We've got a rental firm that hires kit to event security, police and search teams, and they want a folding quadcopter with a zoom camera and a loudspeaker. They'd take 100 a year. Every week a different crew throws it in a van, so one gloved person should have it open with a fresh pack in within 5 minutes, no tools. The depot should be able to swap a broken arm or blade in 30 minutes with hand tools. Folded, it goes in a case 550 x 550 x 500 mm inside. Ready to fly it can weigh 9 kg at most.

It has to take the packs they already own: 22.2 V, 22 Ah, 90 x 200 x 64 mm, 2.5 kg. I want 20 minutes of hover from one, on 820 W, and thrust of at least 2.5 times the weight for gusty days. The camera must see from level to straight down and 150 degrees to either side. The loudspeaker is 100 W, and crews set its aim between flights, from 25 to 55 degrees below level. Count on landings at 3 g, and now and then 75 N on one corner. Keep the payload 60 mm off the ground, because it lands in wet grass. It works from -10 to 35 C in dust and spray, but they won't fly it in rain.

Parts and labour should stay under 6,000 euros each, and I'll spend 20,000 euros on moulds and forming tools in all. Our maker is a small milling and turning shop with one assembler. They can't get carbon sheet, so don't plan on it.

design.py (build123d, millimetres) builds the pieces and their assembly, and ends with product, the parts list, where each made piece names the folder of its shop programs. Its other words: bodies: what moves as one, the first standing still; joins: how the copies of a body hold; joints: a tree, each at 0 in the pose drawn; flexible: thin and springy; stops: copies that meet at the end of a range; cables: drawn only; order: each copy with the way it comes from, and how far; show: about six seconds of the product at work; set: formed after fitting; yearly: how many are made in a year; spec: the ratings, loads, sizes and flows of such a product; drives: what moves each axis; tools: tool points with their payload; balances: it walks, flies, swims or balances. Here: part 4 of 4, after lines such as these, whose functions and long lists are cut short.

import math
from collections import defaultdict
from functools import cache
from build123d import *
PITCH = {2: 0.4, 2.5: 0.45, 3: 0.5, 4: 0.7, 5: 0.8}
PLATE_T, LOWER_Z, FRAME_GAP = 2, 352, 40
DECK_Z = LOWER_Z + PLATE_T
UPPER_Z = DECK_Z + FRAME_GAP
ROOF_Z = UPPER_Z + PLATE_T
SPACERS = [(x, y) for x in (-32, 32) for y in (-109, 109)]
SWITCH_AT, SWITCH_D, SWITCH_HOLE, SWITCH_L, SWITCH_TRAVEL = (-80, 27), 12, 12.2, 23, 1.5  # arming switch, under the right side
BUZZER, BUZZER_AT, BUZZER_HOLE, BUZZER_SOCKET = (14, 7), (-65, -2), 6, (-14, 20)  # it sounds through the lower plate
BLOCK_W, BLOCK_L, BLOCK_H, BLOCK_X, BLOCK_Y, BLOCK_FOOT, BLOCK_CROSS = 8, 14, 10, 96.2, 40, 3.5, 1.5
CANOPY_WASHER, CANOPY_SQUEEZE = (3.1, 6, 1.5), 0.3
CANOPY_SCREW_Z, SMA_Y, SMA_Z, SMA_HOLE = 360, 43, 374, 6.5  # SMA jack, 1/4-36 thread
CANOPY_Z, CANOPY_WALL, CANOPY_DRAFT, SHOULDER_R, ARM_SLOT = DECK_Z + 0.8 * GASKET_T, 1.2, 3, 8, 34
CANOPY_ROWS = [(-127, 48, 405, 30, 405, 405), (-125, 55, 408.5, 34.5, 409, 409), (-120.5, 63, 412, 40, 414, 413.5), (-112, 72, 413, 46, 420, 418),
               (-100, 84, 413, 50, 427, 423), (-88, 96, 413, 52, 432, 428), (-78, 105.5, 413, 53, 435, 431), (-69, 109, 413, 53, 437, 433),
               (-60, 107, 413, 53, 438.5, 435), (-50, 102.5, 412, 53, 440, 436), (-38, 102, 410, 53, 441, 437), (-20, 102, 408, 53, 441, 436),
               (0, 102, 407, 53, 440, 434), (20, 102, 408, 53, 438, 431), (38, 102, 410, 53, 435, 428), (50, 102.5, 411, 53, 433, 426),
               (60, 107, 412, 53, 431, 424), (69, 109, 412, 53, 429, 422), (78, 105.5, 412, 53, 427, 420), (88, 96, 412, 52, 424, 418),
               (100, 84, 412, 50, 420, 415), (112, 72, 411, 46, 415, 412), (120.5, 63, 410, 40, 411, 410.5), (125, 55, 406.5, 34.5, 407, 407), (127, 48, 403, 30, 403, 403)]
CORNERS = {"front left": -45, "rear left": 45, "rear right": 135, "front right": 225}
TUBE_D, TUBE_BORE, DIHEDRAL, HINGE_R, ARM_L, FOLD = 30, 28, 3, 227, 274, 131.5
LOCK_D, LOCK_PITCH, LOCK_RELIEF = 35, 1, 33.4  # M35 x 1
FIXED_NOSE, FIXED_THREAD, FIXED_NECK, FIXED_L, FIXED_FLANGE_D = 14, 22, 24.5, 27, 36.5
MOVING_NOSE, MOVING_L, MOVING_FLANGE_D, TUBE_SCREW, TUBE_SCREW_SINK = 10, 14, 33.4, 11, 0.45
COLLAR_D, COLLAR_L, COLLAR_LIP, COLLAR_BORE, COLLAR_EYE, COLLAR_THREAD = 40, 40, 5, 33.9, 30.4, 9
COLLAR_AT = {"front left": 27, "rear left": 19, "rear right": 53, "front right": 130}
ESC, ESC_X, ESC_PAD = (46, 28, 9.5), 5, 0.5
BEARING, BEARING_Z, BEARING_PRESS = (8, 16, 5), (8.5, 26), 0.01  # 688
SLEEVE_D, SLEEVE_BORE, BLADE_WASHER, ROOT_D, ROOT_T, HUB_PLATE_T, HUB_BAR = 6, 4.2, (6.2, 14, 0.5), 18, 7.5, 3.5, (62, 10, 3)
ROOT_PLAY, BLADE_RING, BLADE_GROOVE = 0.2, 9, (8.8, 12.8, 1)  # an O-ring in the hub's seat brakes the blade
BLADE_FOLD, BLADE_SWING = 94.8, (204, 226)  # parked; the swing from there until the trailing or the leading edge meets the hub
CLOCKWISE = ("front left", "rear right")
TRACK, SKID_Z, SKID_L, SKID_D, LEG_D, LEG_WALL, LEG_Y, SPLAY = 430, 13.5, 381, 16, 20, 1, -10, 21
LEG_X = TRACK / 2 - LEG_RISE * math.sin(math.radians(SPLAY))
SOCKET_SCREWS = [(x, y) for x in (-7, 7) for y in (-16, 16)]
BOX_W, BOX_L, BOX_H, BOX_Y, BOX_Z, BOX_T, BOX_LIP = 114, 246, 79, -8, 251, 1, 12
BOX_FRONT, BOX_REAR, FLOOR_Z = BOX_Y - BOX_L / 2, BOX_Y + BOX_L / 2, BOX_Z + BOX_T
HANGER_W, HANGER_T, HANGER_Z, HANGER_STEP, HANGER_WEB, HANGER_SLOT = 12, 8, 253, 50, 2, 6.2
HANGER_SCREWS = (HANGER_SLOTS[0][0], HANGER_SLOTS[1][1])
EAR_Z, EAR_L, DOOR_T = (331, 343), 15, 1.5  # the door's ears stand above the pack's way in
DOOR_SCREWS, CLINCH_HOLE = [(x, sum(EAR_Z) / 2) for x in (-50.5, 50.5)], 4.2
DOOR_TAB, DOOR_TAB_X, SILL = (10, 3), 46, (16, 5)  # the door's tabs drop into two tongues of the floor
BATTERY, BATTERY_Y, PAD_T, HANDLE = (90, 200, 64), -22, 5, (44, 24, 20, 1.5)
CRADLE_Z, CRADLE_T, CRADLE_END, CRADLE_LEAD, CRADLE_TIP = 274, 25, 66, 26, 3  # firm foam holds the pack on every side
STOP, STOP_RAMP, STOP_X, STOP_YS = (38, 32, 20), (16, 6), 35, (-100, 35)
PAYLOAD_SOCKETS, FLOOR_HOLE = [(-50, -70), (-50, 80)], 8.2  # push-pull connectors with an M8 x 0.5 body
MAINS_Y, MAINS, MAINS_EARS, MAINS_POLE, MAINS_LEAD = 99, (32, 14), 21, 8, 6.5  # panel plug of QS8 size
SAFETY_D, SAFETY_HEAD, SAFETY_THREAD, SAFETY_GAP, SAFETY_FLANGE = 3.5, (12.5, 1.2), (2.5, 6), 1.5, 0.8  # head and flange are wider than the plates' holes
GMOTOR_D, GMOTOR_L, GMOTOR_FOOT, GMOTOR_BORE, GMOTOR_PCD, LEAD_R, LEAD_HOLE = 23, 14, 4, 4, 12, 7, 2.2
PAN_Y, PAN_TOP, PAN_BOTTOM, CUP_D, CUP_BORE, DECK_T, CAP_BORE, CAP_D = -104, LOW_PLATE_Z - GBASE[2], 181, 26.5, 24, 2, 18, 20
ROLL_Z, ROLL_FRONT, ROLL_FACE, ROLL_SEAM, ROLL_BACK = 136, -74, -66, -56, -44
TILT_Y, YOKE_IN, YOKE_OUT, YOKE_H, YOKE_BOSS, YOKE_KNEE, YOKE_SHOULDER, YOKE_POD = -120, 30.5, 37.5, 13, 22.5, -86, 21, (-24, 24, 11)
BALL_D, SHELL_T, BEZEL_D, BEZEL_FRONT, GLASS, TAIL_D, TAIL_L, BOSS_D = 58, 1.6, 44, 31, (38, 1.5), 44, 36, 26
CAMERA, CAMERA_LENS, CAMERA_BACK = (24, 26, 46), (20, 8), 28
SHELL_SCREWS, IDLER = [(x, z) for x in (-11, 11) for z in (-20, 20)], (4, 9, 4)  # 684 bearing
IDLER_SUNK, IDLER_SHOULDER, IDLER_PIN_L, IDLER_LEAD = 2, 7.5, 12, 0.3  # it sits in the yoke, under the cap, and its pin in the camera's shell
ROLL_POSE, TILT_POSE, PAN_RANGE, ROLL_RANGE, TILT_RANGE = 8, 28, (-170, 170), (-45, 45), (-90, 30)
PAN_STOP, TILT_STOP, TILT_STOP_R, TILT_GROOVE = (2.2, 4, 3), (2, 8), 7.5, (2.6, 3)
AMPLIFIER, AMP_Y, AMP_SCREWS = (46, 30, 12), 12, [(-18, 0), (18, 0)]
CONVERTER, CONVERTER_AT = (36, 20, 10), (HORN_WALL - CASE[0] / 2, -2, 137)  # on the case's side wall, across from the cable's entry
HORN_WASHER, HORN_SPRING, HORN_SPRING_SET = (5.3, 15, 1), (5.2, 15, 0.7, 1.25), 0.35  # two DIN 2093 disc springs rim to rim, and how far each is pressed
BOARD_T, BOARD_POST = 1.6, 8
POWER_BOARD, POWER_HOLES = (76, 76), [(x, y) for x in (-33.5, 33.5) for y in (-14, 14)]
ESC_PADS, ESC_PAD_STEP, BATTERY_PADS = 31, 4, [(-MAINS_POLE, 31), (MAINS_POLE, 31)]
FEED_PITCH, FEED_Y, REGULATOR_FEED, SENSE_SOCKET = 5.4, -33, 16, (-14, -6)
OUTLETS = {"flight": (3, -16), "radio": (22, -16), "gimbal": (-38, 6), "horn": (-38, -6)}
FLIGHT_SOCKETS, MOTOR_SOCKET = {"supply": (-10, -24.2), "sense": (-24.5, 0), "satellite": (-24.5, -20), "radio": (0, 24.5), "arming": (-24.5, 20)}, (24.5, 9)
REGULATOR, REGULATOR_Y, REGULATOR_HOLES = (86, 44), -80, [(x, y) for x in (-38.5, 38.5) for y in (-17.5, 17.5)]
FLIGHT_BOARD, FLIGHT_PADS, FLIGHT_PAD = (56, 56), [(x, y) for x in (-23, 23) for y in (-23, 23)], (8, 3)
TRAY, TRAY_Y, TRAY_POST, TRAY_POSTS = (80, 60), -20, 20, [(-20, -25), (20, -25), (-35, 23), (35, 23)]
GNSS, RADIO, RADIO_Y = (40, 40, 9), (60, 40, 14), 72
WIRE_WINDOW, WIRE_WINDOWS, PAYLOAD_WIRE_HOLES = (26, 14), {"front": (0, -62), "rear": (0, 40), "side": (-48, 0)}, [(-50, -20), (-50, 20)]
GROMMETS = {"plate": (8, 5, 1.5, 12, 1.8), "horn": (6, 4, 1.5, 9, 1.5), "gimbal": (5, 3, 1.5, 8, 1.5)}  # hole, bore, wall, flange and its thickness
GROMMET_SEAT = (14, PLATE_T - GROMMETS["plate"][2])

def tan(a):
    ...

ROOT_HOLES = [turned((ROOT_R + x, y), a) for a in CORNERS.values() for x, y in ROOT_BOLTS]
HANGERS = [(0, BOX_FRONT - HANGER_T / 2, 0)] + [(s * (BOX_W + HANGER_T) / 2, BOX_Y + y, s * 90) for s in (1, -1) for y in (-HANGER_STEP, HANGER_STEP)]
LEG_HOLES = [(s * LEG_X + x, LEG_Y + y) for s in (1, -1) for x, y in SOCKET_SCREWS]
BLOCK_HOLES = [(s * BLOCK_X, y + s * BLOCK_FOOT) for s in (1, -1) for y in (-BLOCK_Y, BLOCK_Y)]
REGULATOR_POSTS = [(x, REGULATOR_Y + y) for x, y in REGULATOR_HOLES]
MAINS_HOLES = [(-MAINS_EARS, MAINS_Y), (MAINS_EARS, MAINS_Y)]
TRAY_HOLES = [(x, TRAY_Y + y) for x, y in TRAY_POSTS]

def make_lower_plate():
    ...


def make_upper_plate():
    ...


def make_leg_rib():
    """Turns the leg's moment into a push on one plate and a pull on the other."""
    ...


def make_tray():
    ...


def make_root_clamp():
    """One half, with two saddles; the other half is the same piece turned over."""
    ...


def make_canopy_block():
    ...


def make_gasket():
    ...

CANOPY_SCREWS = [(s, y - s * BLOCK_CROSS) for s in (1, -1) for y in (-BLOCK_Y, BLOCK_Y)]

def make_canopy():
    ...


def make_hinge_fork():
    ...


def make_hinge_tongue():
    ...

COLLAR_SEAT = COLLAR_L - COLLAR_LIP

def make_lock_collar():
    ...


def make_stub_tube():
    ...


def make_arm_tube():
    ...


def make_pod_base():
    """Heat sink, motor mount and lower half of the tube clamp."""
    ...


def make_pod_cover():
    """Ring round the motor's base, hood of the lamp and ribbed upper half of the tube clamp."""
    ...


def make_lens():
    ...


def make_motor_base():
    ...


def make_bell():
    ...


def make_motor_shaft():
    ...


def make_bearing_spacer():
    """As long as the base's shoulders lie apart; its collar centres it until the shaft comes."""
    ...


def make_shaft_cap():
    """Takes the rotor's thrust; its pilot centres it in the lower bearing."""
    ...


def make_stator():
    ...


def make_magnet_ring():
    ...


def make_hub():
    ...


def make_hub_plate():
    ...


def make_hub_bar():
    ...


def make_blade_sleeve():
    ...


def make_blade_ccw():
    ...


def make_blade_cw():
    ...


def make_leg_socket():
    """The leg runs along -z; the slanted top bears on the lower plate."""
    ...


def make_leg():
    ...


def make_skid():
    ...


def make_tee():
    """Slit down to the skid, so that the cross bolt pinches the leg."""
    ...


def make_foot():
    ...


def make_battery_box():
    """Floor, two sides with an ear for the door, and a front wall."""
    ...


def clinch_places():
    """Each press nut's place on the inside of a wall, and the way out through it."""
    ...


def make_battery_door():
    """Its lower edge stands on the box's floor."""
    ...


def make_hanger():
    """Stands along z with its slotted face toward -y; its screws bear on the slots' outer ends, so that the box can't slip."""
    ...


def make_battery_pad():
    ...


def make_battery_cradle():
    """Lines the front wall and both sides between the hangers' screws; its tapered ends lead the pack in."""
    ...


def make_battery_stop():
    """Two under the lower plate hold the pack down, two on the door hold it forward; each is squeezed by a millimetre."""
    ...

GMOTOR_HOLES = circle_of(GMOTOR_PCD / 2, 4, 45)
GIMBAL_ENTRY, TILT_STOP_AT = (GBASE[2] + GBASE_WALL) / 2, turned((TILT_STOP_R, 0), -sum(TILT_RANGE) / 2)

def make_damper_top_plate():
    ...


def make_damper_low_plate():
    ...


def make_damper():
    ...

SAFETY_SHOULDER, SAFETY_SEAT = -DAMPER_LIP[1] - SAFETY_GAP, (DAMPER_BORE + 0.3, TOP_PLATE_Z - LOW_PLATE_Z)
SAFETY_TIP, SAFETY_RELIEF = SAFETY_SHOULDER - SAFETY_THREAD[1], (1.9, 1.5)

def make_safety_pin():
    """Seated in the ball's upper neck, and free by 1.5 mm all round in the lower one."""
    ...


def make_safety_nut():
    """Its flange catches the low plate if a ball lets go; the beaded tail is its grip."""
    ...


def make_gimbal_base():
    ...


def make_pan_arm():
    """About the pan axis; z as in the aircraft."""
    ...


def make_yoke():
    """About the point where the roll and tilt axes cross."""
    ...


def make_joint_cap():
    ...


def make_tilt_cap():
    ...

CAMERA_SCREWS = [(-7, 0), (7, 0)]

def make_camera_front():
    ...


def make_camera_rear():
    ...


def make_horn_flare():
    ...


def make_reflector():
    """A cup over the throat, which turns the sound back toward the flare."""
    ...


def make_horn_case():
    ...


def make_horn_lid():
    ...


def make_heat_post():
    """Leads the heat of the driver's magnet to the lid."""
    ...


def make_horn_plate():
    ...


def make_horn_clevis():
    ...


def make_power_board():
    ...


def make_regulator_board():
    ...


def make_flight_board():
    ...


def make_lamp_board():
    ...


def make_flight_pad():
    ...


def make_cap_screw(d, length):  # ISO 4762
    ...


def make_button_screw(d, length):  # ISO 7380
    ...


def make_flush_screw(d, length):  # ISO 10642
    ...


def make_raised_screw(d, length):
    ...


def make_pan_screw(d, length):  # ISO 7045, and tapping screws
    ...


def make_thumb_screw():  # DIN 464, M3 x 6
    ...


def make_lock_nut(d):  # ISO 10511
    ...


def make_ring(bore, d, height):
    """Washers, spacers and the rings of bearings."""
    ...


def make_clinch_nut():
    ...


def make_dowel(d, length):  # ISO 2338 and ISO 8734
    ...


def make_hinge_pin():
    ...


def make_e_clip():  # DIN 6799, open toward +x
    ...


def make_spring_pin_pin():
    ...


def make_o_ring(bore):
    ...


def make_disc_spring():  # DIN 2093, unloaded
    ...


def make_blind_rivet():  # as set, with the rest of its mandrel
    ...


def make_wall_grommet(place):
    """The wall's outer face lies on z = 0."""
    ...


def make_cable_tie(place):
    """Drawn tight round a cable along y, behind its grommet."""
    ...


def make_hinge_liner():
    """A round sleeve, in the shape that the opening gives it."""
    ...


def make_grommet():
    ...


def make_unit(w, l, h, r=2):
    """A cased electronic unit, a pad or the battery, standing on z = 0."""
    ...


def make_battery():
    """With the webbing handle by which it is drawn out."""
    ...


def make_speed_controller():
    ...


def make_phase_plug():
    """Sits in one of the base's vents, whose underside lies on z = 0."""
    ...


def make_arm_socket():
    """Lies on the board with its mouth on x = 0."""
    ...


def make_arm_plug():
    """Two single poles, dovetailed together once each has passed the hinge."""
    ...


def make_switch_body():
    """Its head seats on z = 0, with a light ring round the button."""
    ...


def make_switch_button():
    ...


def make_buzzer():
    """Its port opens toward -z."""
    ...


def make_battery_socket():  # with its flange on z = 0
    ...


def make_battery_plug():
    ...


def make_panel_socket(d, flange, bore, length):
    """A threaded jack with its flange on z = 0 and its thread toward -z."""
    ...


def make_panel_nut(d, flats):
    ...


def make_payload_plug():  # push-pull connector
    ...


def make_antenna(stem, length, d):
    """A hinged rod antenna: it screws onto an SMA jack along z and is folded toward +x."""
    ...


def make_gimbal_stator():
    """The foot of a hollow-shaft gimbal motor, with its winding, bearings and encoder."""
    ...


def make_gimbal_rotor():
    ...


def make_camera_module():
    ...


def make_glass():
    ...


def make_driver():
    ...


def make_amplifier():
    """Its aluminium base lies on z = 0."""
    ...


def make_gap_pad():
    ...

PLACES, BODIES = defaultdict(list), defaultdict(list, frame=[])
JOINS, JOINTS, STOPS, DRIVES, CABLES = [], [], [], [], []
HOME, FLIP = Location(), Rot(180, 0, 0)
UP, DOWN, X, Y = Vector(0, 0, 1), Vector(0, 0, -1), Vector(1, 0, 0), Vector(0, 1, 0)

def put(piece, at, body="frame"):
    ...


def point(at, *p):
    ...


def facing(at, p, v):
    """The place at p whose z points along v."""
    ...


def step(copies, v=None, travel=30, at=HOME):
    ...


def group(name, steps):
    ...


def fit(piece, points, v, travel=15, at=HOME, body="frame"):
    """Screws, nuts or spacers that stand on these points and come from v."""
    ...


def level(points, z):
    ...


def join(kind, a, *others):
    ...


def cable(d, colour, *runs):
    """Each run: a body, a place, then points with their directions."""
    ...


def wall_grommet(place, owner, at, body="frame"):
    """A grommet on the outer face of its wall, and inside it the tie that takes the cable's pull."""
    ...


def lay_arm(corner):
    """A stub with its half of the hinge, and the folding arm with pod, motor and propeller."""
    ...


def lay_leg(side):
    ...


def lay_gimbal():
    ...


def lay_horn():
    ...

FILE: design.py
def lay_out():
    lower, upper = put("Lower plate", Pos(0, 0, LOWER_Z)), put("Upper plate", Pos(0, 0, UPPER_Z))
    arms, legs = [lay_arm(corner) for corner in CORNERS], [lay_leg(side) for side in (1, -1)]
    board_z, tray_z = DECK_Z + BOARD_POST, ROOF_Z + TRAY_POST
    board_posts = POWER_HOLES + REGULATOR_POSTS

    # The frame, with the boards between its plates
    switch, buzzer = facing(HOME, (*SWITCH_AT, LOWER_Z), DOWN), put("Buzzer", Pos(*BUZZER_AT, DECK_Z))
    order = [step(lower), step([put("Hanger", Pos(x, y, 0) * Rot(0, 0, a)) for x, y, a in HANGERS], DOWN), fit("Button screw M3x8", level(HANGERS, DECK_Z), UP),
             step([put("Canopy block", Pos(s * BLOCK_X, y, DECK_Z) * Rot(0, 0, 90 - 90 * s)) for s in (1, -1) for y in (-BLOCK_Y, BLOCK_Y)], UP),
             fit("Spacer M3x40", level(SPACERS, DECK_Z), UP), fit("Button screw M3x8", level(BLOCK_HOLES + SPACERS, LOWER_Z), DOWN),
             step([put("Arming switch", switch), put("Arming button", switch, "arming button")], DOWN), fit("Arming switch nut", [(*SWITCH_AT, DECK_Z)], UP, 25), step(buzzer, UP),
             step(put("Battery socket", Pos(0, MAINS_Y, DECK_Z)), UP), fit("Spacer M3x8", level(board_posts, DECK_Z), UP),
             fit("Button screw M3x5", level(board_posts + MAINS_HOLES, LOWER_Z), DOWN),
             group("power", [step(put("Power board", Pos(0, 0, board_z))), step([socket for *_, socket in arms], UP, 10)]), step("@power", UP),
             step(put("Regulator board", Pos(0, REGULATOR_Y, board_z)), UP),
             fit("Button screw M3x5", level(board_posts, board_z + BOARD_T), UP), *(s for stub, *_ in arms for s in stub),
             step([put("Leg rib", Pos(s * LEG_X, LEG_Y + y, DECK_Z)) for s in (1, -1) for x, y in SOCKET_SCREWS if x > 0], UP),
             group("roof", [step(upper), fit("Spacer M3x20", level(TRAY_HOLES, ROOF_Z), UP), fit("Button screw M3x8", level(TRAY_HOLES, UPPER_Z), DOWN)]), step("@roof", UP),
             fit("Button screw M3x8", level(SPACERS, ROOF_Z), UP), *(socket for socket, _ in legs),
             fit("Cap screw M3x50", level(ROOT_HOLES + LEG_HOLES, ROOF_Z), UP, 55), fit("Lock nut M3", level(ROOT_HOLES, LOWER_Z), DOWN)]
    JOINTS.append({"name": "arming button", "type": "slide", "on": "frame", "moves": "arming button", "at": point(switch, 0, 0, 0), "axis": [0, 0, 1], "range": [0, SWITCH_TRAVEL]})

    # Flight electronics; the arms are pinned on and plugged in before the canopy shuts
    pads = fit("Damping pad", level(FLIGHT_PADS, ROOF_Z), UP)
    flight, radio = put("Flight controller", Pos(0, 0, ROOF_Z + FLIGHT_PAD[1])), put("Radio", Pos(0, RADIO_Y, ROOF_Z))
    tray, gnss = put("Tray", Pos(0, TRAY_Y, tray_z)), put("Satellite receiver", Pos(0, TRAY_Y, tray_z + PLATE_T))
    gasket, canopy = put("Gasket", Pos(0, 0, DECK_Z)), put("Canopy", Pos(0, 0, CANOPY_Z))
    # Pads, radio, receiver, buzzer and gasket are self-adhesive and peel off
    # The gasket beds the canopy against rattle and spray; the arms' slots stay open and air the boards
    for pad in pads["put"]:
        join("glue", pad, upper, flight)
    join("glue", upper, radio)
    join("glue", tray, gnss)
    join("glue", lower, gasket, buzzer)
    jack = Pos(SMA_X, SMA_Y, SMA_Z) * Rot(0, 90 - CANOPY_DRAFT, 0)
    order[1:1] = [step(gasket, UP), *(s for p in PAYLOAD_WIRE_HOLES for s in wall_grommet("plate", lower, Pos(*p, DECK_Z - GROMMET_SEAT[1])))]
    order += [pads, step(flight, UP), step(radio, UP), step(tray, UP), fit("Button screw M3x8", level(TRAY_HOLES, tray_z + PLATE_T), UP), step(gnss, UP),
              *(s for _, arm, *_ in arms for s in arm),
              group("hood", [step(canopy), fit("SMA jack", [(0, 0, 0)], DOWN, 15, jack), fit("Sealing washer SMA", [(0, 0, CANOPY_WALL - 0.05)], UP, 12, jack),
                             fit("SMA nut", [(0, 0, CANOPY_WALL + 0.95)], UP, 10, jack)]), step("@hood", UP, 90)]
    for side in (1, -1):
        holes = [(side * WALL_X, y, CANOPY_SCREW_Z) for s, y in CANOPY_SCREWS if s == side]
        order += [fit("Sealing washer M3", holes, side * X), fit("Button screw M3x8", [(x + side * (CANOPY_WASHER[2] - CANOPY_SQUEEZE / 3), y, z) for x, y, z in holes], side * X)]

    # The battery box with both payloads
    box = put("Battery box", HOME)
    slung = [step(box)]
    for at, v in clinch_places():
        slung.append(fit("Press nut M3", [at], -Vector(v), 4))
        join("press", box, *slung[-1]["put"])
    slung += [fit("Payload socket", level(PAYLOAD_SOCKETS, FLOOR_Z), UP), fit("Payload socket nut", level(PAYLOAD_SOCKETS, BOX_Z), DOWN), *lay_gimbal(), *lay_horn()]
    plugs, pad = step([put("Payload plug", Pos(*p, FLOOR_Z - 8.5)) for p in PAYLOAD_SOCKETS], DOWN, 6), put("Battery pad", Pos(0, BATTERY_Y, FLOOR_Z))
    for k, plug in enumerate(plugs["put"]):
        join("press", plug, f"Payload socket-{k + 1}")  # it latches, and lets go when its sleeve is pulled
    cradle = put("Battery cradle", Pos(0, 0, CRADLE_Z))
    downholders = [put("Battery stop", Location(Plane((-STOP[2] / 2, y, LOWER_Z), x_dir=Y, z_dir=X))) for y in STOP_YS]
    join("glue", box, pad, cradle)
    join("glue", lower, *downholders)
    order += [step(downholders, DOWN), group("payloads", slung + [plugs, step(pad, UP, 85), step(cradle, Y, BOX_L)]), step("@payloads", DOWN, 100)]
    order += [fit("Button screw M3x5", [(0, HANGER_T / 2 - HANGER_WEB, z) for z in HANGER_SCREWS], -Y, 12, Pos(x, y, 0) * Rot(0, 0, a)) for x, y, a in HANGERS]
    order += [s for _, leg in legs for s in leg] + [step(put("Antenna", jack * Pos(0, 0, 5.5)), UP, 8, jack)]
    order += [s for _, _, prop, _ in arms for s in prop]

    # The pack slides in from the rear, and the door shuts it in
    battery, plug = put("Battery", Pos(0, BATTERY_Y, FLOOR_Z + PAD_T)), put("Battery plug", Pos(0, MAINS_Y, DECK_Z))
    door = put("Battery door", Pos(0, BOX_REAR + DOOR_T, FLOOR_Z) * Rot(90, 0, 0))
    buffers = [put("Battery stop", Location(Plane((x + STOP[2] / 2, BOX_REAR, FLOOR_Z + PAD_T + (BATTERY[2] + STOP[1]) / 2), x_dir=-Y, z_dir=-X))) for x in (-STOP_X, STOP_X)]
    join("glue", door, *buffers)
    join("press", plug, "Battery socket-1")  # held by its sprung contacts
    order += [step(battery, Y, BOX_L), step(plug, DOWN, 12), group("door", [step(door), step(buffers, -Y, 10)]),
              {"put": ["@door"], "path": [[0, 0, DOOR_TAB[1] + 1], [0, STOP[0] + 10, 0]]},
              fit("Thumb screw", [(x, BOX_REAR + DOOR_T, z) for x, z in DOOR_SCREWS], Y, 10)]

    # Wiring of the frame
    top, air, reg = board_z + BOARD_T, ROOF_Z + FLIGHT_PAD[1] + BOARD_T + 2, REGULATOR_Y
    outlet, inlet = {name: (x, reg + y, top) for name, (x, y) in OUTLETS.items()}, {name: (*p, air) for name, p in FLIGHT_SOCKETS.items()}
    front, rear, side = (WIRE_WINDOWS[name] for name in ("front", "rear", "side"))
    for (x, y), colour in zip(BATTERY_PADS, ("red", "black")):
        feed, r = math.copysign(FEED_PITCH / 2, x), 3.2 * MAINS_LEAD
        cable(MAINS_LEAD, colour, ("frame", HOME, ((x, BATTERY_Y + BATTERY[1] / 2, 303), Y), ((x, MAINS_Y, DECK_Z - 28), UP)))
        cable(MAINS_LEAD, colour, ("frame", HOME, ((x, MAINS_Y, DECK_Z + 7), UP), ((x, MAINS_Y - r, top + r), -Y), ((x, y + r, top + r), -Y), ((x, y, top), DOWN)))
        cable(2, colour, ("frame", HOME, ((feed, FEED_Y, top), UP), ((feed, (FEED_Y + reg + REGULATOR_FEED) / 2, top + 15), -Y), ((feed, reg + REGULATOR_FEED, top), DOWN)))
    cable(2.4, "grey", ("frame", HOME, (outlet["flight"], UP), ((-2, reg, top + 19), (-0.3, 1, 0.4)), ((-6, front[1], UPPER_Z + 1), (-0.2, 1, 1)), ((-10, -44, air), Y), (inlet["supply"], Y)))
    cable(2.4, "grey", ("frame", HOME, (outlet["radio"], UP), ((17, reg + 8, UPPER_Z - 6), (-0.3, 1, 0)), ((7, -20, UPPER_Z - 6), Y), ((7, 28, UPPER_Z - 6), Y),
                        ((7, rear[1], UPPER_Z + 1), (0, 0.7, 1)), ((7, RADIO_Y - RADIO[1] / 2, air), Y)))
    cable(2, "grey", ("frame", HOME, ((*SENSE_SOCKET, top), UP), ((-32, -2, top + 21), -X), ((*side, UPPER_Z + 1), UP), ((-39, -2, air), X), (inlet["sense"], X)))
    cable(2.4, "grey", ("frame", HOME, (inlet["arming"], -X), ((-42, 21, air + 5), -X), ((-68, 25, air + 3), (-1, 0.2, -0.2)), ((*SWITCH_AT, UPPER_Z - 2), DOWN),
                        ((*SWITCH_AT, LOWER_Z + SWITCH_L), DOWN)))
    cable(1.6, "grey", ("frame", HOME, ((*BUZZER_AT, DECK_Z + BUZZER[1]), UP), ((side[0] - 1, 8, UPPER_Z + 1), UP), ((-38, 12, air + 10), (1, 0.3, 0)),
                        ((-21, 18, air + 10), (1, 0.3, 0)), ((*BUZZER_SOCKET, air + 2), DOWN)))
    cable(2.4, "grey", ("frame", HOME, (inlet["radio"], Y), ((0, RADIO_Y - RADIO[1] / 2, air), Y)))
    cable(2, "grey", ("frame", HOME, (inlet["satellite"], -X), ((-31, TRAY_Y, air + 7), UP), ((-29, TRAY_Y, tray_z + 1), UP), ((-GNSS[0] / 2, TRAY_Y, tray_z + 8), X)))
    cable(2, "black", ("frame", HOME, ((RADIO[0] / 2, RADIO_Y - 8, air), X), ((68, 33, air), (1, -0.6, 0)), ((79, 31, UPPER_Z - 2), DOWN)), ("frame", jack, ((0, 0, -6), UP)))
    for (x, y), (sx, sy), start, lane in zip(PAYLOAD_WIRE_HOLES, PAYLOAD_SOCKETS, (outlet["gimbal"], outlet["horn"]), (-40, -32)):
        cable(4, "black", ("frame", HOME, (start, UP), ((lane, start[1] + 17, top + 16), (-0.1, 1, 0)), ((x + 2, y - 17, top + 13), (-0.2, 1, -0.1)), ((x, y, DECK_Z + 4), DOWN),
                             ((x, y, LOWER_Z - 10), DOWN), ((x, (y + sy) / 2, LOWER_Z - 29), (0, sy - y, -8)), ((sx, sy, CRADLE_Z + CRADLE_T + 3), DOWN), ((sx, sy, FLOOR_Z + 6), DOWN)))
    socket, entry = PAYLOAD_SOCKETS[0], PAN_TOP + GIMBAL_ENTRY
    cable(GROMMETS["gimbal"][1], "black", ("frame", HOME, ((*socket, BOX_Z - 19.5), DOWN), ((socket[0] + 17, socket[1], entry), X), ((-8.5, socket[1], entry), X)))
    return order


CAMERA_EYE = point(Pos(0, TILT_Y, ROLL_Z) * Rot(0, ROLL_POSE, 0) * Rot(-TILT_POSE, 0, 0), 0, -BEZEL_FRONT, 0)
HORN_RANGE = [-12.7, 32]  # from the toe of the clevis until the case meets the battery door
WALL_X = CANOPY_ROWS[12][1] - tan(CANOPY_DRAFT) * (CANOPY_SCREW_Z - CANOPY_Z) - 2 * CANOPY_SQUEEZE / 3
SMA_X = CANOPY_ROWS[12][1] - tan(CANOPY_DRAFT) * (SMA_Z - CANOPY_Z) - CANOPY_WALL - 0.2
ORDER = lay_out()


def copies(name, piece):
    return [place * piece for place in PLACES[name]]


def threads(d, points, z0, z1, pitch=None, male=False):
    return [{"male": male, "d": d, "pitch": pitch or PITCH[d], "from": [x, y, z0], "to": [x, y, z1]} for x, y in points]


if __name__ == "__main__":
    assembly = Compound(children=[
        *copies("Lower plate", make_lower_plate()),  # Lower plate
        *copies("Upper plate", make_upper_plate()),  # Upper plate
        *copies("Tray", make_tray()),  # Tray
        *copies("Root clamp", make_root_clamp()),  # Root clamp
        *copies("Leg rib", make_leg_rib()),  # Leg rib
        *copies("Canopy block", make_canopy_block()),  # Canopy block
        *copies("Gasket", make_gasket()),  # Gasket
        *copies("Canopy", make_canopy()),  # Canopy
        *copies("Hinge fork", make_hinge_fork()),  # Hinge fork
        *copies("Hinge tongue", make_hinge_tongue()),  # Hinge tongue
        *copies("Lock collar", make_lock_collar()),  # Lock collar
        *copies("Pod base", make_pod_base()),  # Pod base
        *copies("Pod cover", make_pod_cover()),  # Pod cover
        *copies("Lens", make_lens()),  # Lens
        *copies("Motor base", make_motor_base()),  # Motor base
        *copies("Bell", make_bell()),  # Bell
        *copies("Motor shaft", make_motor_shaft()),  # Motor shaft
        *copies("Bearing spacer", make_bearing_spacer()),  # Bearing spacer
        *copies("Shaft cap", make_shaft_cap()),  # Shaft cap
        *copies("Hub", make_hub()),  # Hub
        *copies("Hub plate", make_hub_plate()),  # Hub plate
        *copies("Hub bar", make_hub_bar()),  # Hub bar
        *copies("Blade sleeve", make_blade_sleeve()),  # Blade sleeve
        *copies("Blade CCW", make_blade_ccw()),  # Blade CCW
        *copies("Blade CW", make_blade_cw()),  # Blade CW
        *copies("Leg socket", make_leg_socket()),  # Leg socket
        *copies("T-fitting", make_tee()),  # T-fitting
        *copies("Foot", make_foot()),  # Foot
        *copies("Battery box", make_battery_box()),  # Battery box
        *copies("Battery door", make_battery_door()),  # Battery door
        *copies("Hanger", make_hanger()),  # Hanger
        *copies("Battery pad", make_battery_pad()),  # Battery pad
        *copies("Battery cradle", make_battery_cradle()),  # Battery cradle
        *copies("Battery stop", make_battery_stop()),  # Battery stop
        *copies("Damper top plate", make_damper_top_plate()),  # Damper top plate
        *copies("Damper low plate", make_damper_low_plate()),  # Damper low plate
        *copies("Safety pin", make_safety_pin()),  # Safety pin
        *copies("Safety nut", make_safety_nut()),  # Safety nut
        *copies("Gimbal base", make_gimbal_base()),  # Gimbal base
        *copies("Pan arm", make_pan_arm()),  # Pan arm
        *copies("Yoke", make_yoke()),  # Yoke
        *copies("Joint cap", make_joint_cap()),  # Joint cap
        *copies("Tilt cap", make_tilt_cap()),  # Tilt cap
        *copies("Camera front shell", make_camera_front()),  # Camera front shell
        *copies("Camera rear shell", make_camera_rear()),  # Camera rear shell
        *copies("Horn flare", make_horn_flare()),  # Horn flare
        *copies("Reflector", make_reflector()),  # Reflector
        *copies("Horn case", make_horn_case()),  # Horn case
        *copies("Horn lid", make_horn_lid()),  # Horn lid
        *copies("Heat post", make_heat_post()),  # Heat post
        *copies("Horn plate", make_horn_plate()),  # Horn plate
        *copies("Horn clevis", make_horn_clevis()),  # Horn clevis
        *copies("Power board", make_power_board()),  # Power board
        *copies("Regulator board", make_regulator_board()),  # Regulator board
        *copies("Flight controller", make_flight_board()),  # Flight controller
        *copies("Lamp board", make_lamp_board()),  # Lamp board
        *copies("Damping pad", make_flight_pad()),  # Damping pad
        *copies("Stub tube", make_stub_tube()),  # Stub tube
        *copies("Arm tube", make_arm_tube()),  # Arm tube
        *copies("Leg", make_leg()),  # Leg
        *copies("Skid", make_skid()),  # Skid
        *copies("Stator", make_stator()),  # Stator
        *copies("Magnet ring", make_magnet_ring()),  # Magnet ring
        *copies("Motor bearing outer ring", make_ring(11, *BEARING[1:])),  # Motor bearing outer ring
        *copies("Motor bearing inner ring", make_ring(BEARING[0], 10.6, BEARING[2])),  # Motor bearing inner ring
        *copies("Idler outer ring", make_ring(6, *IDLER[1:])),  # Idler outer ring
        *copies("Idler inner ring", make_ring(IDLER[0], 5.6, IDLER[2])),  # Idler inner ring
        *copies("Speed controller", make_speed_controller()),  # Speed controller
        *copies("Phase plug", make_phase_plug()),  # Phase plug
        *copies("Arm socket", make_arm_socket()),  # Arm socket
        *copies("Arm plug", make_arm_plug()),  # Arm plug
        *copies("Arming switch", make_switch_body()),  # Arming switch
        *copies("Arming button", make_switch_button()),  # Arming button
        *copies("Arming switch nut", make_panel_nut(SWITCH_D, 14)),  # Arming switch nut
        *copies("Buzzer", make_buzzer()),  # Buzzer
        *copies("Thermal pad", make_unit(*ESC[:2], ESC_PAD)),  # Thermal pad
        *copies("Grommet", make_grommet()),  # Grommet
        *copies("Collar O-ring", make_o_ring(TUBE_D - 0.1)),  # Collar O-ring
        *copies("Blade O-ring", make_o_ring(BLADE_RING)),  # Blade O-ring
        *copies("Hinge pin", make_hinge_pin()),  # Hinge pin
        *copies("Hinge clip", make_e_clip()),  # Hinge clip
        *copies("Spring pin", make_spring_pin_pin()),  # Spring pin
        *copies("Tilt stop pin", make_dowel(*TILT_STOP)),  # Tilt stop pin
        *copies("Blind rivet", make_blind_rivet()),  # Blind rivet
        *copies("Hinge liner", make_hinge_liner()),  # Hinge liner
        *copies("Plate grommet", make_wall_grommet("plate")),  # Plate grommet
        *copies("Horn grommet", make_wall_grommet("horn")),  # Horn grommet
        *copies("Gimbal grommet", make_wall_grommet("gimbal")),  # Gimbal grommet
        *copies("Horn cable tie", make_cable_tie("horn")),  # Horn cable tie
        *copies("Gimbal cable tie", make_cable_tie("gimbal")),  # Gimbal cable tie
        *copies("Horn washer", make_ring(*HORN_WASHER)),  # Horn washer
        *copies("Disc spring", make_disc_spring()),  # Disc spring
        *copies("Idler pin", make_dowel(IDLER[0], IDLER_PIN_L)),  # Idler pin
        *copies("Blade washer", make_ring(*BLADE_WASHER)),  # Blade washer
        *copies("Sealing washer M3", make_ring(*CANOPY_WASHER)),  # Sealing washer M3
        *copies("Sealing washer SMA", make_ring(6.4, 9, 1)),  # Sealing washer SMA
        *copies("Battery", make_battery()),  # Battery
        *copies("Battery socket", make_battery_socket()),  # Battery socket
        *copies("Battery plug", make_battery_plug()),  # Battery plug
        *copies("Payload socket", make_panel_socket(8, 9.6, 6, 8.5)),  # Payload socket
        *copies("Payload socket nut", make_panel_nut(8, 10)),  # Payload socket nut
        *copies("Payload plug", make_payload_plug()),  # Payload plug
        *copies("SMA jack", make_panel_socket(6.35, 9, 4, 9.5)),  # SMA jack
        *copies("SMA nut", make_panel_nut(6.35, 8)),  # SMA nut
        *copies("Antenna", make_antenna(26, 82, 8)),  # Antenna
        *copies("Horn antenna", make_antenna(9, 60, 7.5)),  # Horn antenna
        *copies("Radio", make_unit(*RADIO)),  # Radio
        *copies("Satellite receiver", make_unit(*GNSS, 6)),  # Satellite receiver
        *copies("Damper", make_damper()),  # Damper
        *copies("Gimbal motor foot", make_gimbal_stator()),  # Gimbal motor foot
        *copies("Gimbal motor bell", make_gimbal_rotor()),  # Gimbal motor bell
        *copies("Gimbal controller", make_unit(24, 36, 6, 1)),  # Gimbal controller
        *copies("Camera module", make_camera_module()),  # Camera module
        *copies("Camera glass", make_glass()),  # Camera glass
        *copies("Compression driver", make_driver()),  # Compression driver
        *copies("Amplifier", make_amplifier()),  # Amplifier
        *copies("Step-up converter", make_unit(*CONVERTER)),  # Step-up converter
        *copies("Gap pad", make_gap_pad()),  # Gap pad
        *copies("Press nut M3", make_clinch_nut()),  # Press nut M3
        *copies("Lock nut M3", make_lock_nut(3)),  # Lock nut M3
        *copies("Lock nut M5", make_lock_nut(5)),  # Lock nut M5
        *copies("Thumb screw", make_thumb_screw()),  # Thumb screw
        *copies("Spacer M3x8", make_ring(3, 6, 8)),  # Spacer M3x8
        *copies("Spacer M3x15", make_ring(3, 5.5, 15)),  # Spacer M3x15
        *copies("Spacer M3x20", make_ring(3, 6, 20)),  # Spacer M3x20
        *copies("Spacer M3x35", make_ring(3, 5.5, 35)),  # Spacer M3x35
        *copies("Spacer M3x40", make_ring(3, 6, 40)),  # Spacer M3x40

        *copies("Cap screw M3x10", make_cap_screw(3, 10)),  # Cap screw M3x10
        *copies("Cap screw M3x12", make_cap_screw(3, 12)),  # Cap screw M3x12
        *copies("Cap screw M3x18", make_cap_screw(3, 18)),  # Cap screw M3x18
        *copies("Cap screw M3x30", make_cap_screw(3, 30)),  # Cap screw M3x30
        *copies("Cap screw M3x50", make_cap_screw(3, 50)),  # Cap screw M3x50
        *copies("Button screw M3x5", make_button_screw(3, 5)),  # Button screw M3x5
        *copies("Button screw M3x6", make_button_screw(3, 6)),  # Button screw M3x6
        *copies("Button screw M3x8", make_button_screw(3, 8)),  # Button screw M3x8
        *copies("Button screw M4x8", make_button_screw(4, 8)),  # Button screw M4x8
        *copies("Button screw M5x35", make_button_screw(5, 35)),  # Button screw M5x35
        *copies("Bright button screw M3x12", make_button_screw(3, 12)),  # Bright button screw M3x12
        *copies("Bright button screw M3x30", make_button_screw(3, 30)),  # Bright button screw M3x30
        *copies("Flush screw M3x6", make_flush_screw(3, 6)),  # Flush screw M3x6
        *copies("Flush screw M4x18", make_flush_screw(4, 18)),  # Flush screw M4x18
        *copies("Raised screw M4x18", make_raised_screw(4, 18)),  # Raised screw M4x18
        *copies("Pan screw M2x5", make_pan_screw(2, 5)),  # Pan screw M2x5
        *copies("Pan screw M2x6", make_pan_screw(2, 6)),  # Pan screw M2x6
        *copies("Tapping screw 2.2x6.5", make_pan_screw(2.2, 6.5)),  # Tapping screw 2.2x6.5
        *copies("Tapping screw 2.2x9.5", make_pan_screw(2.2, 9.5)),  # Tapping screw 2.2x9.5
        *copies("Tapping screw 2.9x9.5", make_pan_screw(2.9, 9.5)),  # Tapping screw 2.9x9.5
        *copies("Tapping screw 2.9x13", make_pan_screw(2.9, 13)),  # Tapping screw 2.9x13
    ])

product = {
    "name": "Folding quadcopter with zoom camera and loudspeaker",
    "yearly": 100,
    "pieces": {
        "Lower plate": {"folder": "lower_plate", "material": "phenolic laminate", "finish": "black plastic"},
        "Upper plate": {"folder": "upper_plate", "material": "phenolic laminate", "finish": "black plastic"},
        "Tray": {"folder": "tray", "material": "phenolic laminate", "finish": "black plastic"},
        "Root clamp": {"folder": "root_clamp", "material": "aluminium 6061-T6", "finish": "black anodised"},
        "Leg rib": {"folder": "leg_rib", "material": "aluminium 6061-T6", "finish": "black anodised"},
        "Canopy block": {"folder": "canopy_block", "material": "aluminium 6061-T6", "finish": "black anodised"},
        "Gasket": {"folder": "gasket", "material": "rubber EPDM", "finish": "black rubber"},
        "Canopy": {"folder": "canopy", "material": "ABS", "finish": "#26242a gloss paint"},
        "Hinge fork": {"folder": "hinge_fork", "material": "aluminium 7075-T6", "finish": "black anodised", "threads": [{"male": True, "d": LOCK_D, "pitch": LOCK_PITCH, "from": [-FIXED_NOSE, 0, 0], "to": [-FIXED_THREAD, 0, 0]}]},
        "Hinge tongue": {"folder": "hinge_tongue", "material": "aluminium 7075-T6", "finish": "black anodised"},
        "Lock collar": {"folder": "lock_collar", "material": "aluminium 6061-T6", "finish": "black anodised", "threads": threads(LOCK_D, [(0, 0)], 0, COLLAR_THREAD, LOCK_PITCH)},
        "Pod base": {"folder": "pod_base", "material": "aluminium 6061-T6", "finish": "black anodised"},
        "Pod cover": {"folder": "pod_cover", "material": "PA12", "finish": "black plastic"},
        "Lens": {"folder": "lens", "material": "acrylic", "finish": "clear"},
        "Motor base": {"folder": "motor_base", "material": "aluminium 6061-T6", "finish": "black anodised"},
        "Bell": {"folder": "bell", "material": "aluminium 6061-T6", "finish": "black anodised"},
        "Motor shaft": {"folder": "motor_shaft", "material": "stainless steel 303", "finish": "stainless steel"},
        "Bearing spacer": {"folder": "bearing_spacer", "material": "aluminium 6061-T6", "finish": "aluminium"},
        "Shaft cap": {"folder": "shaft_cap", "material": "stainless steel 303", "finish": "stainless steel"},
        "Hub": {"folder": "hub", "material": "aluminium 6061-T6", "finish": "black anodised"},
        "Hub plate": {"folder": "hub_plate", "material": "aluminium 6061-T6", "finish": "black anodised"},
        "Hub bar": {"folder": "hub_bar", "material": "aluminium 6061-T6", "finish": "black anodised"},
        "Blade sleeve": {"folder": "blade_sleeve", "material": "stainless steel 303", "finish": "stainless steel"},
        "Blade CCW": {"folder": "blade_ccw", "material": "PA6-GF30", "finish": "#3c3c40 plastic"},
        "Blade CW": {"folder": "blade_cw", "material": "PA6-GF30", "finish": "#3c3c40 plastic"},
        "Leg socket": {"folder": "leg_socket", "material": "aluminium 6061-T6", "finish": "black anodised"},
        "T-fitting": {"folder": "tee", "material": "aluminium 6061-T6", "finish": "black anodised"},
        "Foot": {"folder": "foot", "material": "rubber EPDM", "finish": "black rubber"},
        "Battery box": {"folder": "battery_box", "material": "aluminium 5052-H32", "finish": "black anodised"},
        "Battery door": {"folder": "battery_door", "material": "aluminium 5052-H32", "finish": "black anodised"},
        "Hanger": {"folder": "hanger", "material": "aluminium 6061-T6", "finish": "black anodised"},
        "Battery pad": {"folder": "battery_pad", "material": "foam", "finish": "black foam"},
        "Battery cradle": {"folder": "battery_cradle", "material": "foam", "finish": "black foam"},
        "Battery stop": {"folder": "battery_stop", "material": "foam", "finish": "black foam"},
        "Damper top plate": {"folder": "damper_top_plate", "material": "phenolic laminate", "finish": "black plastic"},
        "Damper low plate": {"folder": "damper_low_plate", "material": "phenolic laminate", "finish": "black plastic"},
        "Safety pin": {"folder": "safety_pin", "material": "aluminium 6061-T6", "finish": "black anodised", "threads": threads(SAFETY_THREAD[0], [(0, 0)], SAFETY_TIP, SAFETY_SHOULDER - SAFETY_RELIEF[1], male=True)},
        "Safety nut": {"folder": "safety_nut", "material": "aluminium 6061-T6", "finish": "black anodised", "threads": threads(SAFETY_THREAD[0], [(0, 0)], SAFETY_SHOULDER, SAFETY_TIP - 1)},
        "Gimbal base": {"folder": "gimbal_base", "material": "PA12", "finish": "black plastic"},
        "Pan arm": {"folder": "pan_arm", "material": "PA12", "finish": "black plastic"},
        "Yoke": {"folder": "yoke", "material": "PA12", "finish": "black plastic"},
        "Joint cap": {"folder": "joint_cap", "material": "aluminium 6061-T6", "finish": "black anodised"},
        "Tilt cap": {"folder": "tilt_cap", "material": "aluminium 6061-T6", "finish": "black anodised"},
        "Camera front shell": {"folder": "camera_front", "material": "PA12", "finish": "black plastic"},
        "Camera rear shell": {"folder": "camera_rear", "material": "PA12", "finish": "black plastic"},
        "Horn flare": {"folder": "horn_flare", "material": "PA12", "finish": "#1c1c22 gloss paint"},
        "Reflector": {"folder": "reflector", "material": "PA12", "finish": "#1c1c22 gloss paint"},
        "Horn case": {"folder": "horn_case", "material": "PA12", "finish": "black plastic"},
        "Horn lid": {"folder": "horn_lid", "material": "aluminium 6061-T6", "finish": "black anodised"},
        "Heat post": {"folder": "heat_post", "material": "aluminium 6061-T6", "finish": "aluminium"},
        "Horn plate": {"folder": "horn_plate", "material": "phenolic laminate", "finish": "black plastic"},
        "Horn clevis": {"folder": "horn_clevis", "material": "aluminium 5052-H32", "finish": "black anodised"},
        "Power board": {"folder": "power_board", "material": "FR4", "finish": "green"},
        "Regulator board": {"folder": "regulator_board", "material": "FR4", "finish": "green"},
        "Flight controller": {"folder": "flight_board", "material": "FR4", "finish": "green"},
        "Lamp board": {"folder": "lamp_board", "material": "FR4", "finish": "white"},
        "Damping pad": {"folder": "flight_pad", "material": "foam", "finish": "black foam"},
        "Stub tube": {"bought": "roll-wrapped carbon fibre tube 30 x 28, cut to 114 and drilled", "material": "carbon fibre", "finish": "#38383c plastic", "grams": 16},
        "Arm tube": {"bought": "roll-wrapped carbon fibre tube 30 x 28, cut to 215 and drilled", "material": "carbon fibre", "finish": "#38383c plastic", "grams": 30},
        "Leg": {"bought": "roll-wrapped carbon fibre tube 20 x 18, cut to 346 and drilled", "material": "carbon fibre", "finish": "#38383c plastic", "grams": 32},
        "Skid": {"bought": "roll-wrapped carbon fibre tube 16 x 14, cut to 381", "material": "carbon fibre", "finish": "#38383c plastic", "grams": 28},
        "Stator": {"bought": "frameless brushless outrunner motor 6210, 340 KV, 24 slots, 28 magnets, 25 V 60 A", "material": "copper on silicon steel", "finish": "copper", "grams": 135},
        "Magnet ring": {"bought": "frameless brushless outrunner motor 6210, 340 KV, 24 slots, 28 magnets, 25 V 60 A", "material": "steel and neodymium", "finish": "blackened steel", "grams": 58},
        "Motor bearing outer ring": {"bought": "BEARING 688"},
        "Motor bearing inner ring": {"bought": "BEARING 688"},
        "Idler outer ring": {"bought": "BEARING 684"},
        "Idler inner ring": {"bought": "BEARING 684"},
        "Speed controller": {"bought": "potted field-oriented speed controller, 6S 25 V, 60 A, with phase current limit, motor socket and 5 V lamp output", "material": "aluminium and epoxy", "finish": "black plastic", "grams": 32},
        "Phase plug": {"bought": "round three-pole motor plug, 3.5 mm contacts, 60 A", "material": "PA6 and brass", "finish": "black plastic", "grams": 3},
        "Arm socket": {"bought": "keyed two-pole board socket, right-angle, 4 mm contacts, 70 A", "material": "PA6 and brass", "finish": "yellow plastic", "grams": 4},
        "Arm plug": {"bought": "keyed pair of dovetailed single-pole plugs 8 x 8, 4 mm contacts, 70 A", "material": "PA6 and brass", "finish": "yellow plastic", "grams": 4},
        "Arming switch": {"bought": "panel push button 12 mm, latching, flush, 2 A, lit 5 V", "material": "stainless steel 304", "finish": "stainless steel", "grams": 5, "threads": threads(SWITCH_D, [(0, 0)], 0, -12, 0.75, True)},
        "Arming button": {"bought": "panel push button 12 mm, latching, flush, 2 A, lit 5 V", "material": "stainless steel 304", "finish": "stainless steel", "grams": 0.8},
        "Arming switch nut": {"bought": "panel nut M12 x 0.75", "material": "brass", "finish": "nickel", "grams": 1, "threads": threads(SWITCH_D, [(0, 0)], 0, 2, 0.75)},
        "Buzzer": {"bought": "piezo buzzer 14 x 7, 3 to 5 V, 85 dB, with lead and plug, self-adhesive", "material": "PBT", "finish": "black plastic", "grams": 1},
        "Thermal pad": {"bought": "self-adhesive thermal pad 46 x 28 x 0.5", "material": "silicone", "finish": "grey rubber", "grams": 1.5},
        "Grommet": {"bought": "EPDM cable grommet for a 28 bore, 14 hole", "material": "rubber", "finish": "black rubber", "grams": 2.2},
        "Collar O-ring": {"bought": "ORING 30x1.5"},
        "Blade O-ring": {"bought": "ORING 9x1.5"},
        "Hinge pin": {"bought": "headed hinge pin 3 g6 x 15 with clip groove, hardened", "material": "hardened stainless steel 440C, 50 HRC", "finish": "ground steel", "grams": 1.1},
        "Hinge clip": {"bought": "DIN6799 2.3", "finish": "stainless steel"},
        "Spring pin": {"bought": "slotted spring pin ISO 8752 3 x 10, heavy duty, 6.32 kN", "material": "spring steel", "finish": "oiled spring steel", "grams": 0.326, "flexible": True},
        "Tilt stop pin": {"bought": "ISO2338 2x8"},
        "Blind rivet": {"bought": "blind rivet 3.2 x 6, dome, aluminium, grip 1.5 to 3.5", "material": "aluminium AlMg3.5", "finish": "aluminium", "grams": 0.34, "set": True},
        "Hinge liner": {"bought": "silicone sleeve 17 x 15, cut to 4.7", "material": "silicone", "finish": "black rubber", "grams": 0.32},
        "Plate grommet": {"bought": "rubber grommet for an 8 mm hole, 8 x 5, 1.5 mm panel", "material": "rubber", "finish": "black rubber", "grams": 0.5, "flexible": True},
        "Horn grommet": {"bought": "rubber grommet for a 6 mm hole, 6 x 4, 1.5 mm panel", "material": "rubber", "finish": "black rubber", "grams": 0.23, "flexible": True},
        "Gimbal grommet": {"bought": "rubber grommet for a 5 mm hole, 5 x 3, 1.5 mm panel", "material": "rubber", "finish": "black rubber", "grams": 0.19, "flexible": True},
        "Horn cable tie": {"bought": "nylon cable tie, 2.5 wide, closed round a 4 mm cable", "material": "PA66", "finish": "black plastic", "grams": 0.15},
        "Gimbal cable tie": {"bought": "nylon cable tie, 2.5 wide, closed round a 3 mm cable", "material": "PA66", "finish": "black plastic", "grams": 0.15},
        "Horn washer": {"bought": "large or penny washer ISO7093 M5, 15 x 1, zinc steel", "material": "mild steel", "finish": "zinc steel", "grams": 1.21},
        "Disc spring": {"bought": "disc spring DIN 2093, 15 x 5.2 x 0.7, 1.25 high, 797 N", "material": "spring steel 51CrV4", "finish": "phosphated, dark grey", "grams": 0.85, "flexible": True},
        "Idler pin": {"bought": "ISO2338 4x12"},
        "Blade washer": {"bought": "PTFE washer 6.2 x 14 x 0.5", "material": "PTFE", "finish": "black plastic", "grams": 0.13},
        "Sealing washer M3": {"bought": "EPDM sealing washer 3.1 x 6 x 1.5", "material": "rubber", "finish": "black rubber", "grams": 0.04},
        "Sealing washer SMA": {"bought": "EPDM sealing washer 6.4 x 9 x 1", "material": "rubber", "finish": "black rubber", "grams": 0.04},
        "Battery": {"bought": "LiPo battery 22.2 V 22 Ah, 6S, 25 C, with protection board, thermistor and handle", "material": "lithium polymer", "finish": "blue plastic", "grams": 2500},
        "Battery socket": {"bought": "two-pole panel connector of QS8 size, 8 mm contacts, 150 A, 300 A for 10 s", "material": "PA6", "finish": "black plastic", "grams": 24, "threads": threads(3, [(-MAINS_EARS, 0), (MAINS_EARS, 0)], 0, 3)},
        "Battery plug": {"bought": "QS8-S anti-spark plug, 8 mm contacts, 150 A, 300 A for 10 s", "material": "PA6", "finish": "black plastic", "grams": 20},
        "Payload socket": {"bought": "push-pull panel socket with M8 x 0.5 body, 6 poles, 30 V, 2.5 A a pole", "material": "brass", "finish": "nickel", "grams": 5, "threads": threads(8, [(0, 0)], 0, -8.5, 0.5, True)},
        "Payload socket nut": {"bought": "panel nut M8 x 0.5", "material": "brass", "finish": "nickel", "grams": 0.6, "threads": threads(8, [(0, 0)], 0, 2, 0.5)},
        "Payload plug": {"bought": "push-pull cable plug, 6 poles, 30 V, 2.5 A a pole", "material": "PA6", "finish": "black plastic", "grams": 3},
        "SMA jack": {"bought": "SMA bulkhead jack, 1/4-36", "material": "brass", "finish": "gold", "grams": 3, "threads": threads(6.35, [(0, 0)], 0, -9.5, 0.706, True)},
        "SMA nut": {"bought": "SMA panel nut, 1/4-36", "material": "brass", "finish": "gold", "grams": 0.4, "threads": threads(6.35, [(0, 0)], 0, 2, 0.706)},
        "Antenna": {"bought": "hinged rod antenna 2.4 GHz, SMA", "material": "TPE", "finish": "black plastic", "grams": 12, "threads": threads(6.35, [(0, 0)], 0, 4, 0.706)},
        "Horn antenna": {"bought": "angled rod antenna 433 MHz, SMA", "material": "TPE", "finish": "black plastic", "grams": 7, "threads": threads(6.35, [(0, 0)], 0, 4, 0.706)},
        "Radio": {"bought": "digital video and telemetry radio module, 2.4 GHz, 12 V 6 W, self-adhesive", "material": "aluminium", "finish": "grey anodised", "grams": 60},
        "Satellite receiver": {"bought": "GNSS receiver module with compass, 5 V 0.5 W, self-adhesive", "material": "ABS", "finish": "black plastic", "grams": 22},
        "Damper": {"bought": "silicone gimbal damping ball 15", "material": "silicone", "finish": "black rubber", "grams": 2},
        "Gimbal motor foot": {"bought": "hollow-shaft brushless gimbal motor 23 x 14 with magnetic encoder, 12 V, 0.03 N m", "material": "aluminium and copper", "finish": "black anodised", "grams": 13, "threads": threads(2, GMOTOR_HOLES, 0, 4)},
        "Gimbal motor bell": {"bought": "hollow-shaft brushless gimbal motor 23 x 14 with magnetic encoder, 12 V, 0.03 N m", "material": "aluminium and steel", "finish": "black anodised", "grams": 9, "threads": threads(2, GMOTOR_HOLES, GMOTOR_L, GMOTOR_L - 3.6)},
        "Gimbal controller": {"bought": "three-axis brushless gimbal controller module, 12 V 5 W", "material": "FR4", "finish": "green plastic", "grams": 8},
        "Camera module": {"bought": "zoom camera module 12 MP, 3.5x optical, with inertial sensor, 12 V 3 W", "material": "aluminium and glass", "finish": "black plastic", "grams": 70, "threads": [{"male": False, "d": 2, "pitch": 0.4, "from": [x, CAMERA_BACK, z], "to": [x, CAMERA_BACK - 4, z]} for x, z in CAMERA_SCREWS]},
        "Camera glass": {"bought": "coated glass window 38 x 1.5", "material": "glass", "finish": "clear", "grams": 4.2},
        "Compression driver": {"bought": "neodymium compression driver 100 W, 3 ohm, with thermistor", "material": "steel and neodymium", "finish": "blackened steel", "grams": 330},
        "Amplifier": {"bought": "class D amplifier module 100 W, 12 to 26 V, on an aluminium base, with thermal fold-back, audio receiver and card slot", "material": "FR4 and aluminium", "finish": "green plastic", "grams": 55, "threads": threads(3, AMP_SCREWS, 0, 5)},
        "Step-up converter": {"bought": "potted step-up converter module 36 x 20 x 10, 18 to 25.2 V in, 25.5 V 5 A out", "material": "aluminium and epoxy", "finish": "black plastic", "grams": 18},
        "Gap pad": {"bought": "self-adhesive thermal gap pad 18 x 2, 6 W/m K", "material": "silicone", "finish": "grey rubber", "grams": 1.5},
        "Press nut M3": {"bought": "CLINCH M3"},
        "Lock nut M3": {"bought": "ISO10511 M3", "finish": "stainless steel"},
        "Lock nut M5": {"bought": "ISO7040 M5", "finish": "stainless steel"},
        "Thumb screw": {"bought": "knurled thumb screw M3 x 6, with collar, head 12 x 7.5, nylon locking patch", "material": "steel", "finish": "blackened steel", "grams": 3.6, "threads": threads(3, [(0, 0)], 0, -6, male=True)},
        "Spacer M3x8": {"bought": "aluminium round spacer M3 x 8, threaded", "material": "aluminium", "finish": "black anodised", "grams": 0.5, "threads": threads(3, [(0, 0)], 0, 8)},
        "Spacer M3x15": {"bought": "aluminium round spacer M3 x 15, threaded", "material": "aluminium", "finish": "black anodised", "grams": 0.9, "threads": threads(3, [(0, 0)], 0, 15)},
        "Spacer M3x20": {"bought": "aluminium round spacer M3 x 20, threaded", "material": "aluminium", "finish": "black anodised", "grams": 1.2, "threads": threads(3, [(0, 0)], 0, 20)},
        "Spacer M3x35": {"bought": "aluminium round spacer M3 x 35, threaded", "material": "aluminium", "finish": "black anodised", "grams": 2.0, "threads": threads(3, [(0, 0)], 0, 35)},
        "Spacer M3x40": {"bought": "aluminium round spacer M3 x 40, threaded", "material": "aluminium", "finish": "black anodised", "grams": 2.3, "threads": threads(3, [(0, 0)], 0, 40)},
        "Cap screw M3x10": {"bought": "ISO4762 M3x10", "finish": "stainless steel"},
        "Cap screw M3x12": {"bought": "ISO4762 M3x12", "finish": "stainless steel"},
        "Cap screw M3x18": {"bought": "ISO4762 M3x18", "finish": "stainless steel"},
        "Cap screw M3x30": {"bought": "ISO4762 M3x30", "finish": "stainless steel"},
        "Cap screw M3x50": {"bought": "ISO4762 M3x50", "finish": "stainless steel"},
        "Button screw M3x5": {"bought": "ISO7380 M3x5", "finish": "blackened steel"},
        "Button screw M3x6": {"bought": "ISO7380 M3x6", "finish": "blackened steel"},
        "Button screw M3x8": {"bought": "ISO7380 M3x8", "finish": "blackened steel"},
        "Button screw M4x8": {"bought": "ISO7380 M4x8", "finish": "blackened steel"},
        "Button screw M5x35": {"bought": "ISO7380 M5x35", "finish": "blackened steel"},
        "Bright button screw M3x12": {"bought": "ISO7380 M3x12", "finish": "stainless steel"},
        "Bright button screw M3x30": {"bought": "ISO7380 M3x30", "finish": "stainless steel"},
        "Flush screw M3x6": {"bought": "ISO10642 M3x6", "finish": "stainless steel"},
        "Flush screw M4x18": {"bought": "ISO10642 M4x18", "finish": "blackened steel"},
        "Raised screw M4x18": {"bought": "raised countersunk socket screw M4 x 18, head 9", "material": "steel", "finish": "blackened steel", "grams": 2.2, "threads": threads(4, [(0, 0)], -2.48, -18, male=True)},
        "Pan screw M2x5": {"bought": "ISO7045 M2x5", "finish": "blackened steel"},
        "Pan screw M2x6": {"bought": "ISO7045 M2x6", "finish": "blackened steel"},
        "Tapping screw 2.2x6.5": {"bought": "TAPPING 2.2x6.5", "finish": "blackened steel"},
        "Tapping screw 2.2x9.5": {"bought": "TAPPING 2.2x9.5", "finish": "blackened steel"},
        "Tapping screw 2.9x9.5": {"bought": "TAPPING 2.9x9.5", "finish": "blackened steel"},
        "Tapping screw 2.9x13": {"bought": "TAPPING 2.9x13", "finish": "blackened steel"},
    },
    "bodies": dict(BODIES),
    # Screws in metal threads that have no lock nut or locking patch are set with threadlocker, which no join names
    "joins": JOINS,
    "joints": JOINTS,
    "stops": STOPS,
    "drives": DRIVES,
    "tools": [{"on": "Camera module-1", "at": CAMERA_EYE, "payload_kg": 0}],
    "balances": True,
    # Rails. 22.2 V, 40 A in hover, and 210 A for the seconds in which all four controllers stand at their limit: battery with its protection board,
    #   anti-spark plug for 300 A (the isolator), 8 AWG leads, power board with current shunts.
    #   Each rotor motor: its controller in the pod, which holds the phase current to 60 A and then draws 51 A, by a 70 A plug on the power board, two 14 AWG leads
    #   and a signal lead from the flight controller; three 16 AWG phase leads and a 60 A plug.
    #   Each lamp: 5 V, 60 mA from its controller. Regulator board: by a 10 A fuse on the power board.
    #   Loudspeaker: 22.2 V, 5.7 A at the peaks of speech and a quarter of that on average, by a 6.3 A fuse on the regulator board and three poles each way of the rear
    #   payload socket; step-up converter to amplifier, 25.5 V; amplifier to driver, with the thermistor by which it turns down at 70 C; speech by its own antenna.
    # 12 V, 0.5 A from a converter of its own on the regulator board: radio.
    # 12 V, 0.7 A from a second converter behind a 1 A fuse: by the front payload socket the gimbal controller, whose leads reach three motors, their encoders
    #   and the camera; a short there stops this converter only. Video and commands pass between gimbal and radio on one twisted pair in the same cables.
    # 5 V, 0.5 A from the third converter: flight controller with gyroscope, barometer, log memory and USB, and from it the buzzer, the satellite receiver and compass.
    #   The converter gives 5.3 V; it and USB each reach the rail by a diode, so that neither feeds the other.
    # Stop: the arming switch under the lower plate gates the four motor signals in hardware, and its ring lights while they can pass. In flight the radio's
    #   motor cut shuts the controllers down, and on loss of signal the aircraft flies home and lands; there are no brakes.
    # A sheathed cable is drawn as one, whatever its cores, and the plugs at the boards' sockets are left out
    "cables": CABLES,
    "order": ORDER,
    "show": [
        {"move": {f"{c} arm": -FOLD for c in CORNERS}, "seconds": 1.6},
        {"move": {f"{c} collar.slide": MOVING_L - COLLAR_SEAT - COLLAR_AT[c] for c in CORNERS} | {f"{c} collar.turn": -720 for c in CORNERS}
         | {f"{c} blade {k}": -side * BLADE_FOLD for c in CORNERS for k, side in ((1, 1), (2, -1))} | {"arming button": SWITCH_TRAVEL}, "seconds": 1.2},
        {"move": {f"{c} rotor": -720 if c in CLOCKWISE else 720 for c in CORNERS} | {"pan": 100, "tilt": -70, "roll": -ROLL_POSE, "horn": 20}, "seconds": 1.7, "steady": True},
        {"move": {f"{c} rotor": -1800 if c in CLOCKWISE else 1800 for c in CORNERS} | {"pan": -80, "tilt": -30, "roll": 20}, "seconds": 1.8, "steady": True},
    ],
    # Power in hover; a rotor's full thrust; a landing at 3 g on both skids, and a touch on one foot
    "spec": {"grams": 7200, "volts": 22.2, "watts": 820, "loads": [{"on": "Motor base-1", "newtons": 63, "way": [0, 0, 1]}, {"on": "T-fitting-1", "newtons": 115, "way": [0, 0, 1]},
                                                                   {"on": "Foot-1", "newtons": 75, "way": [0, 0, 1]}]},
}
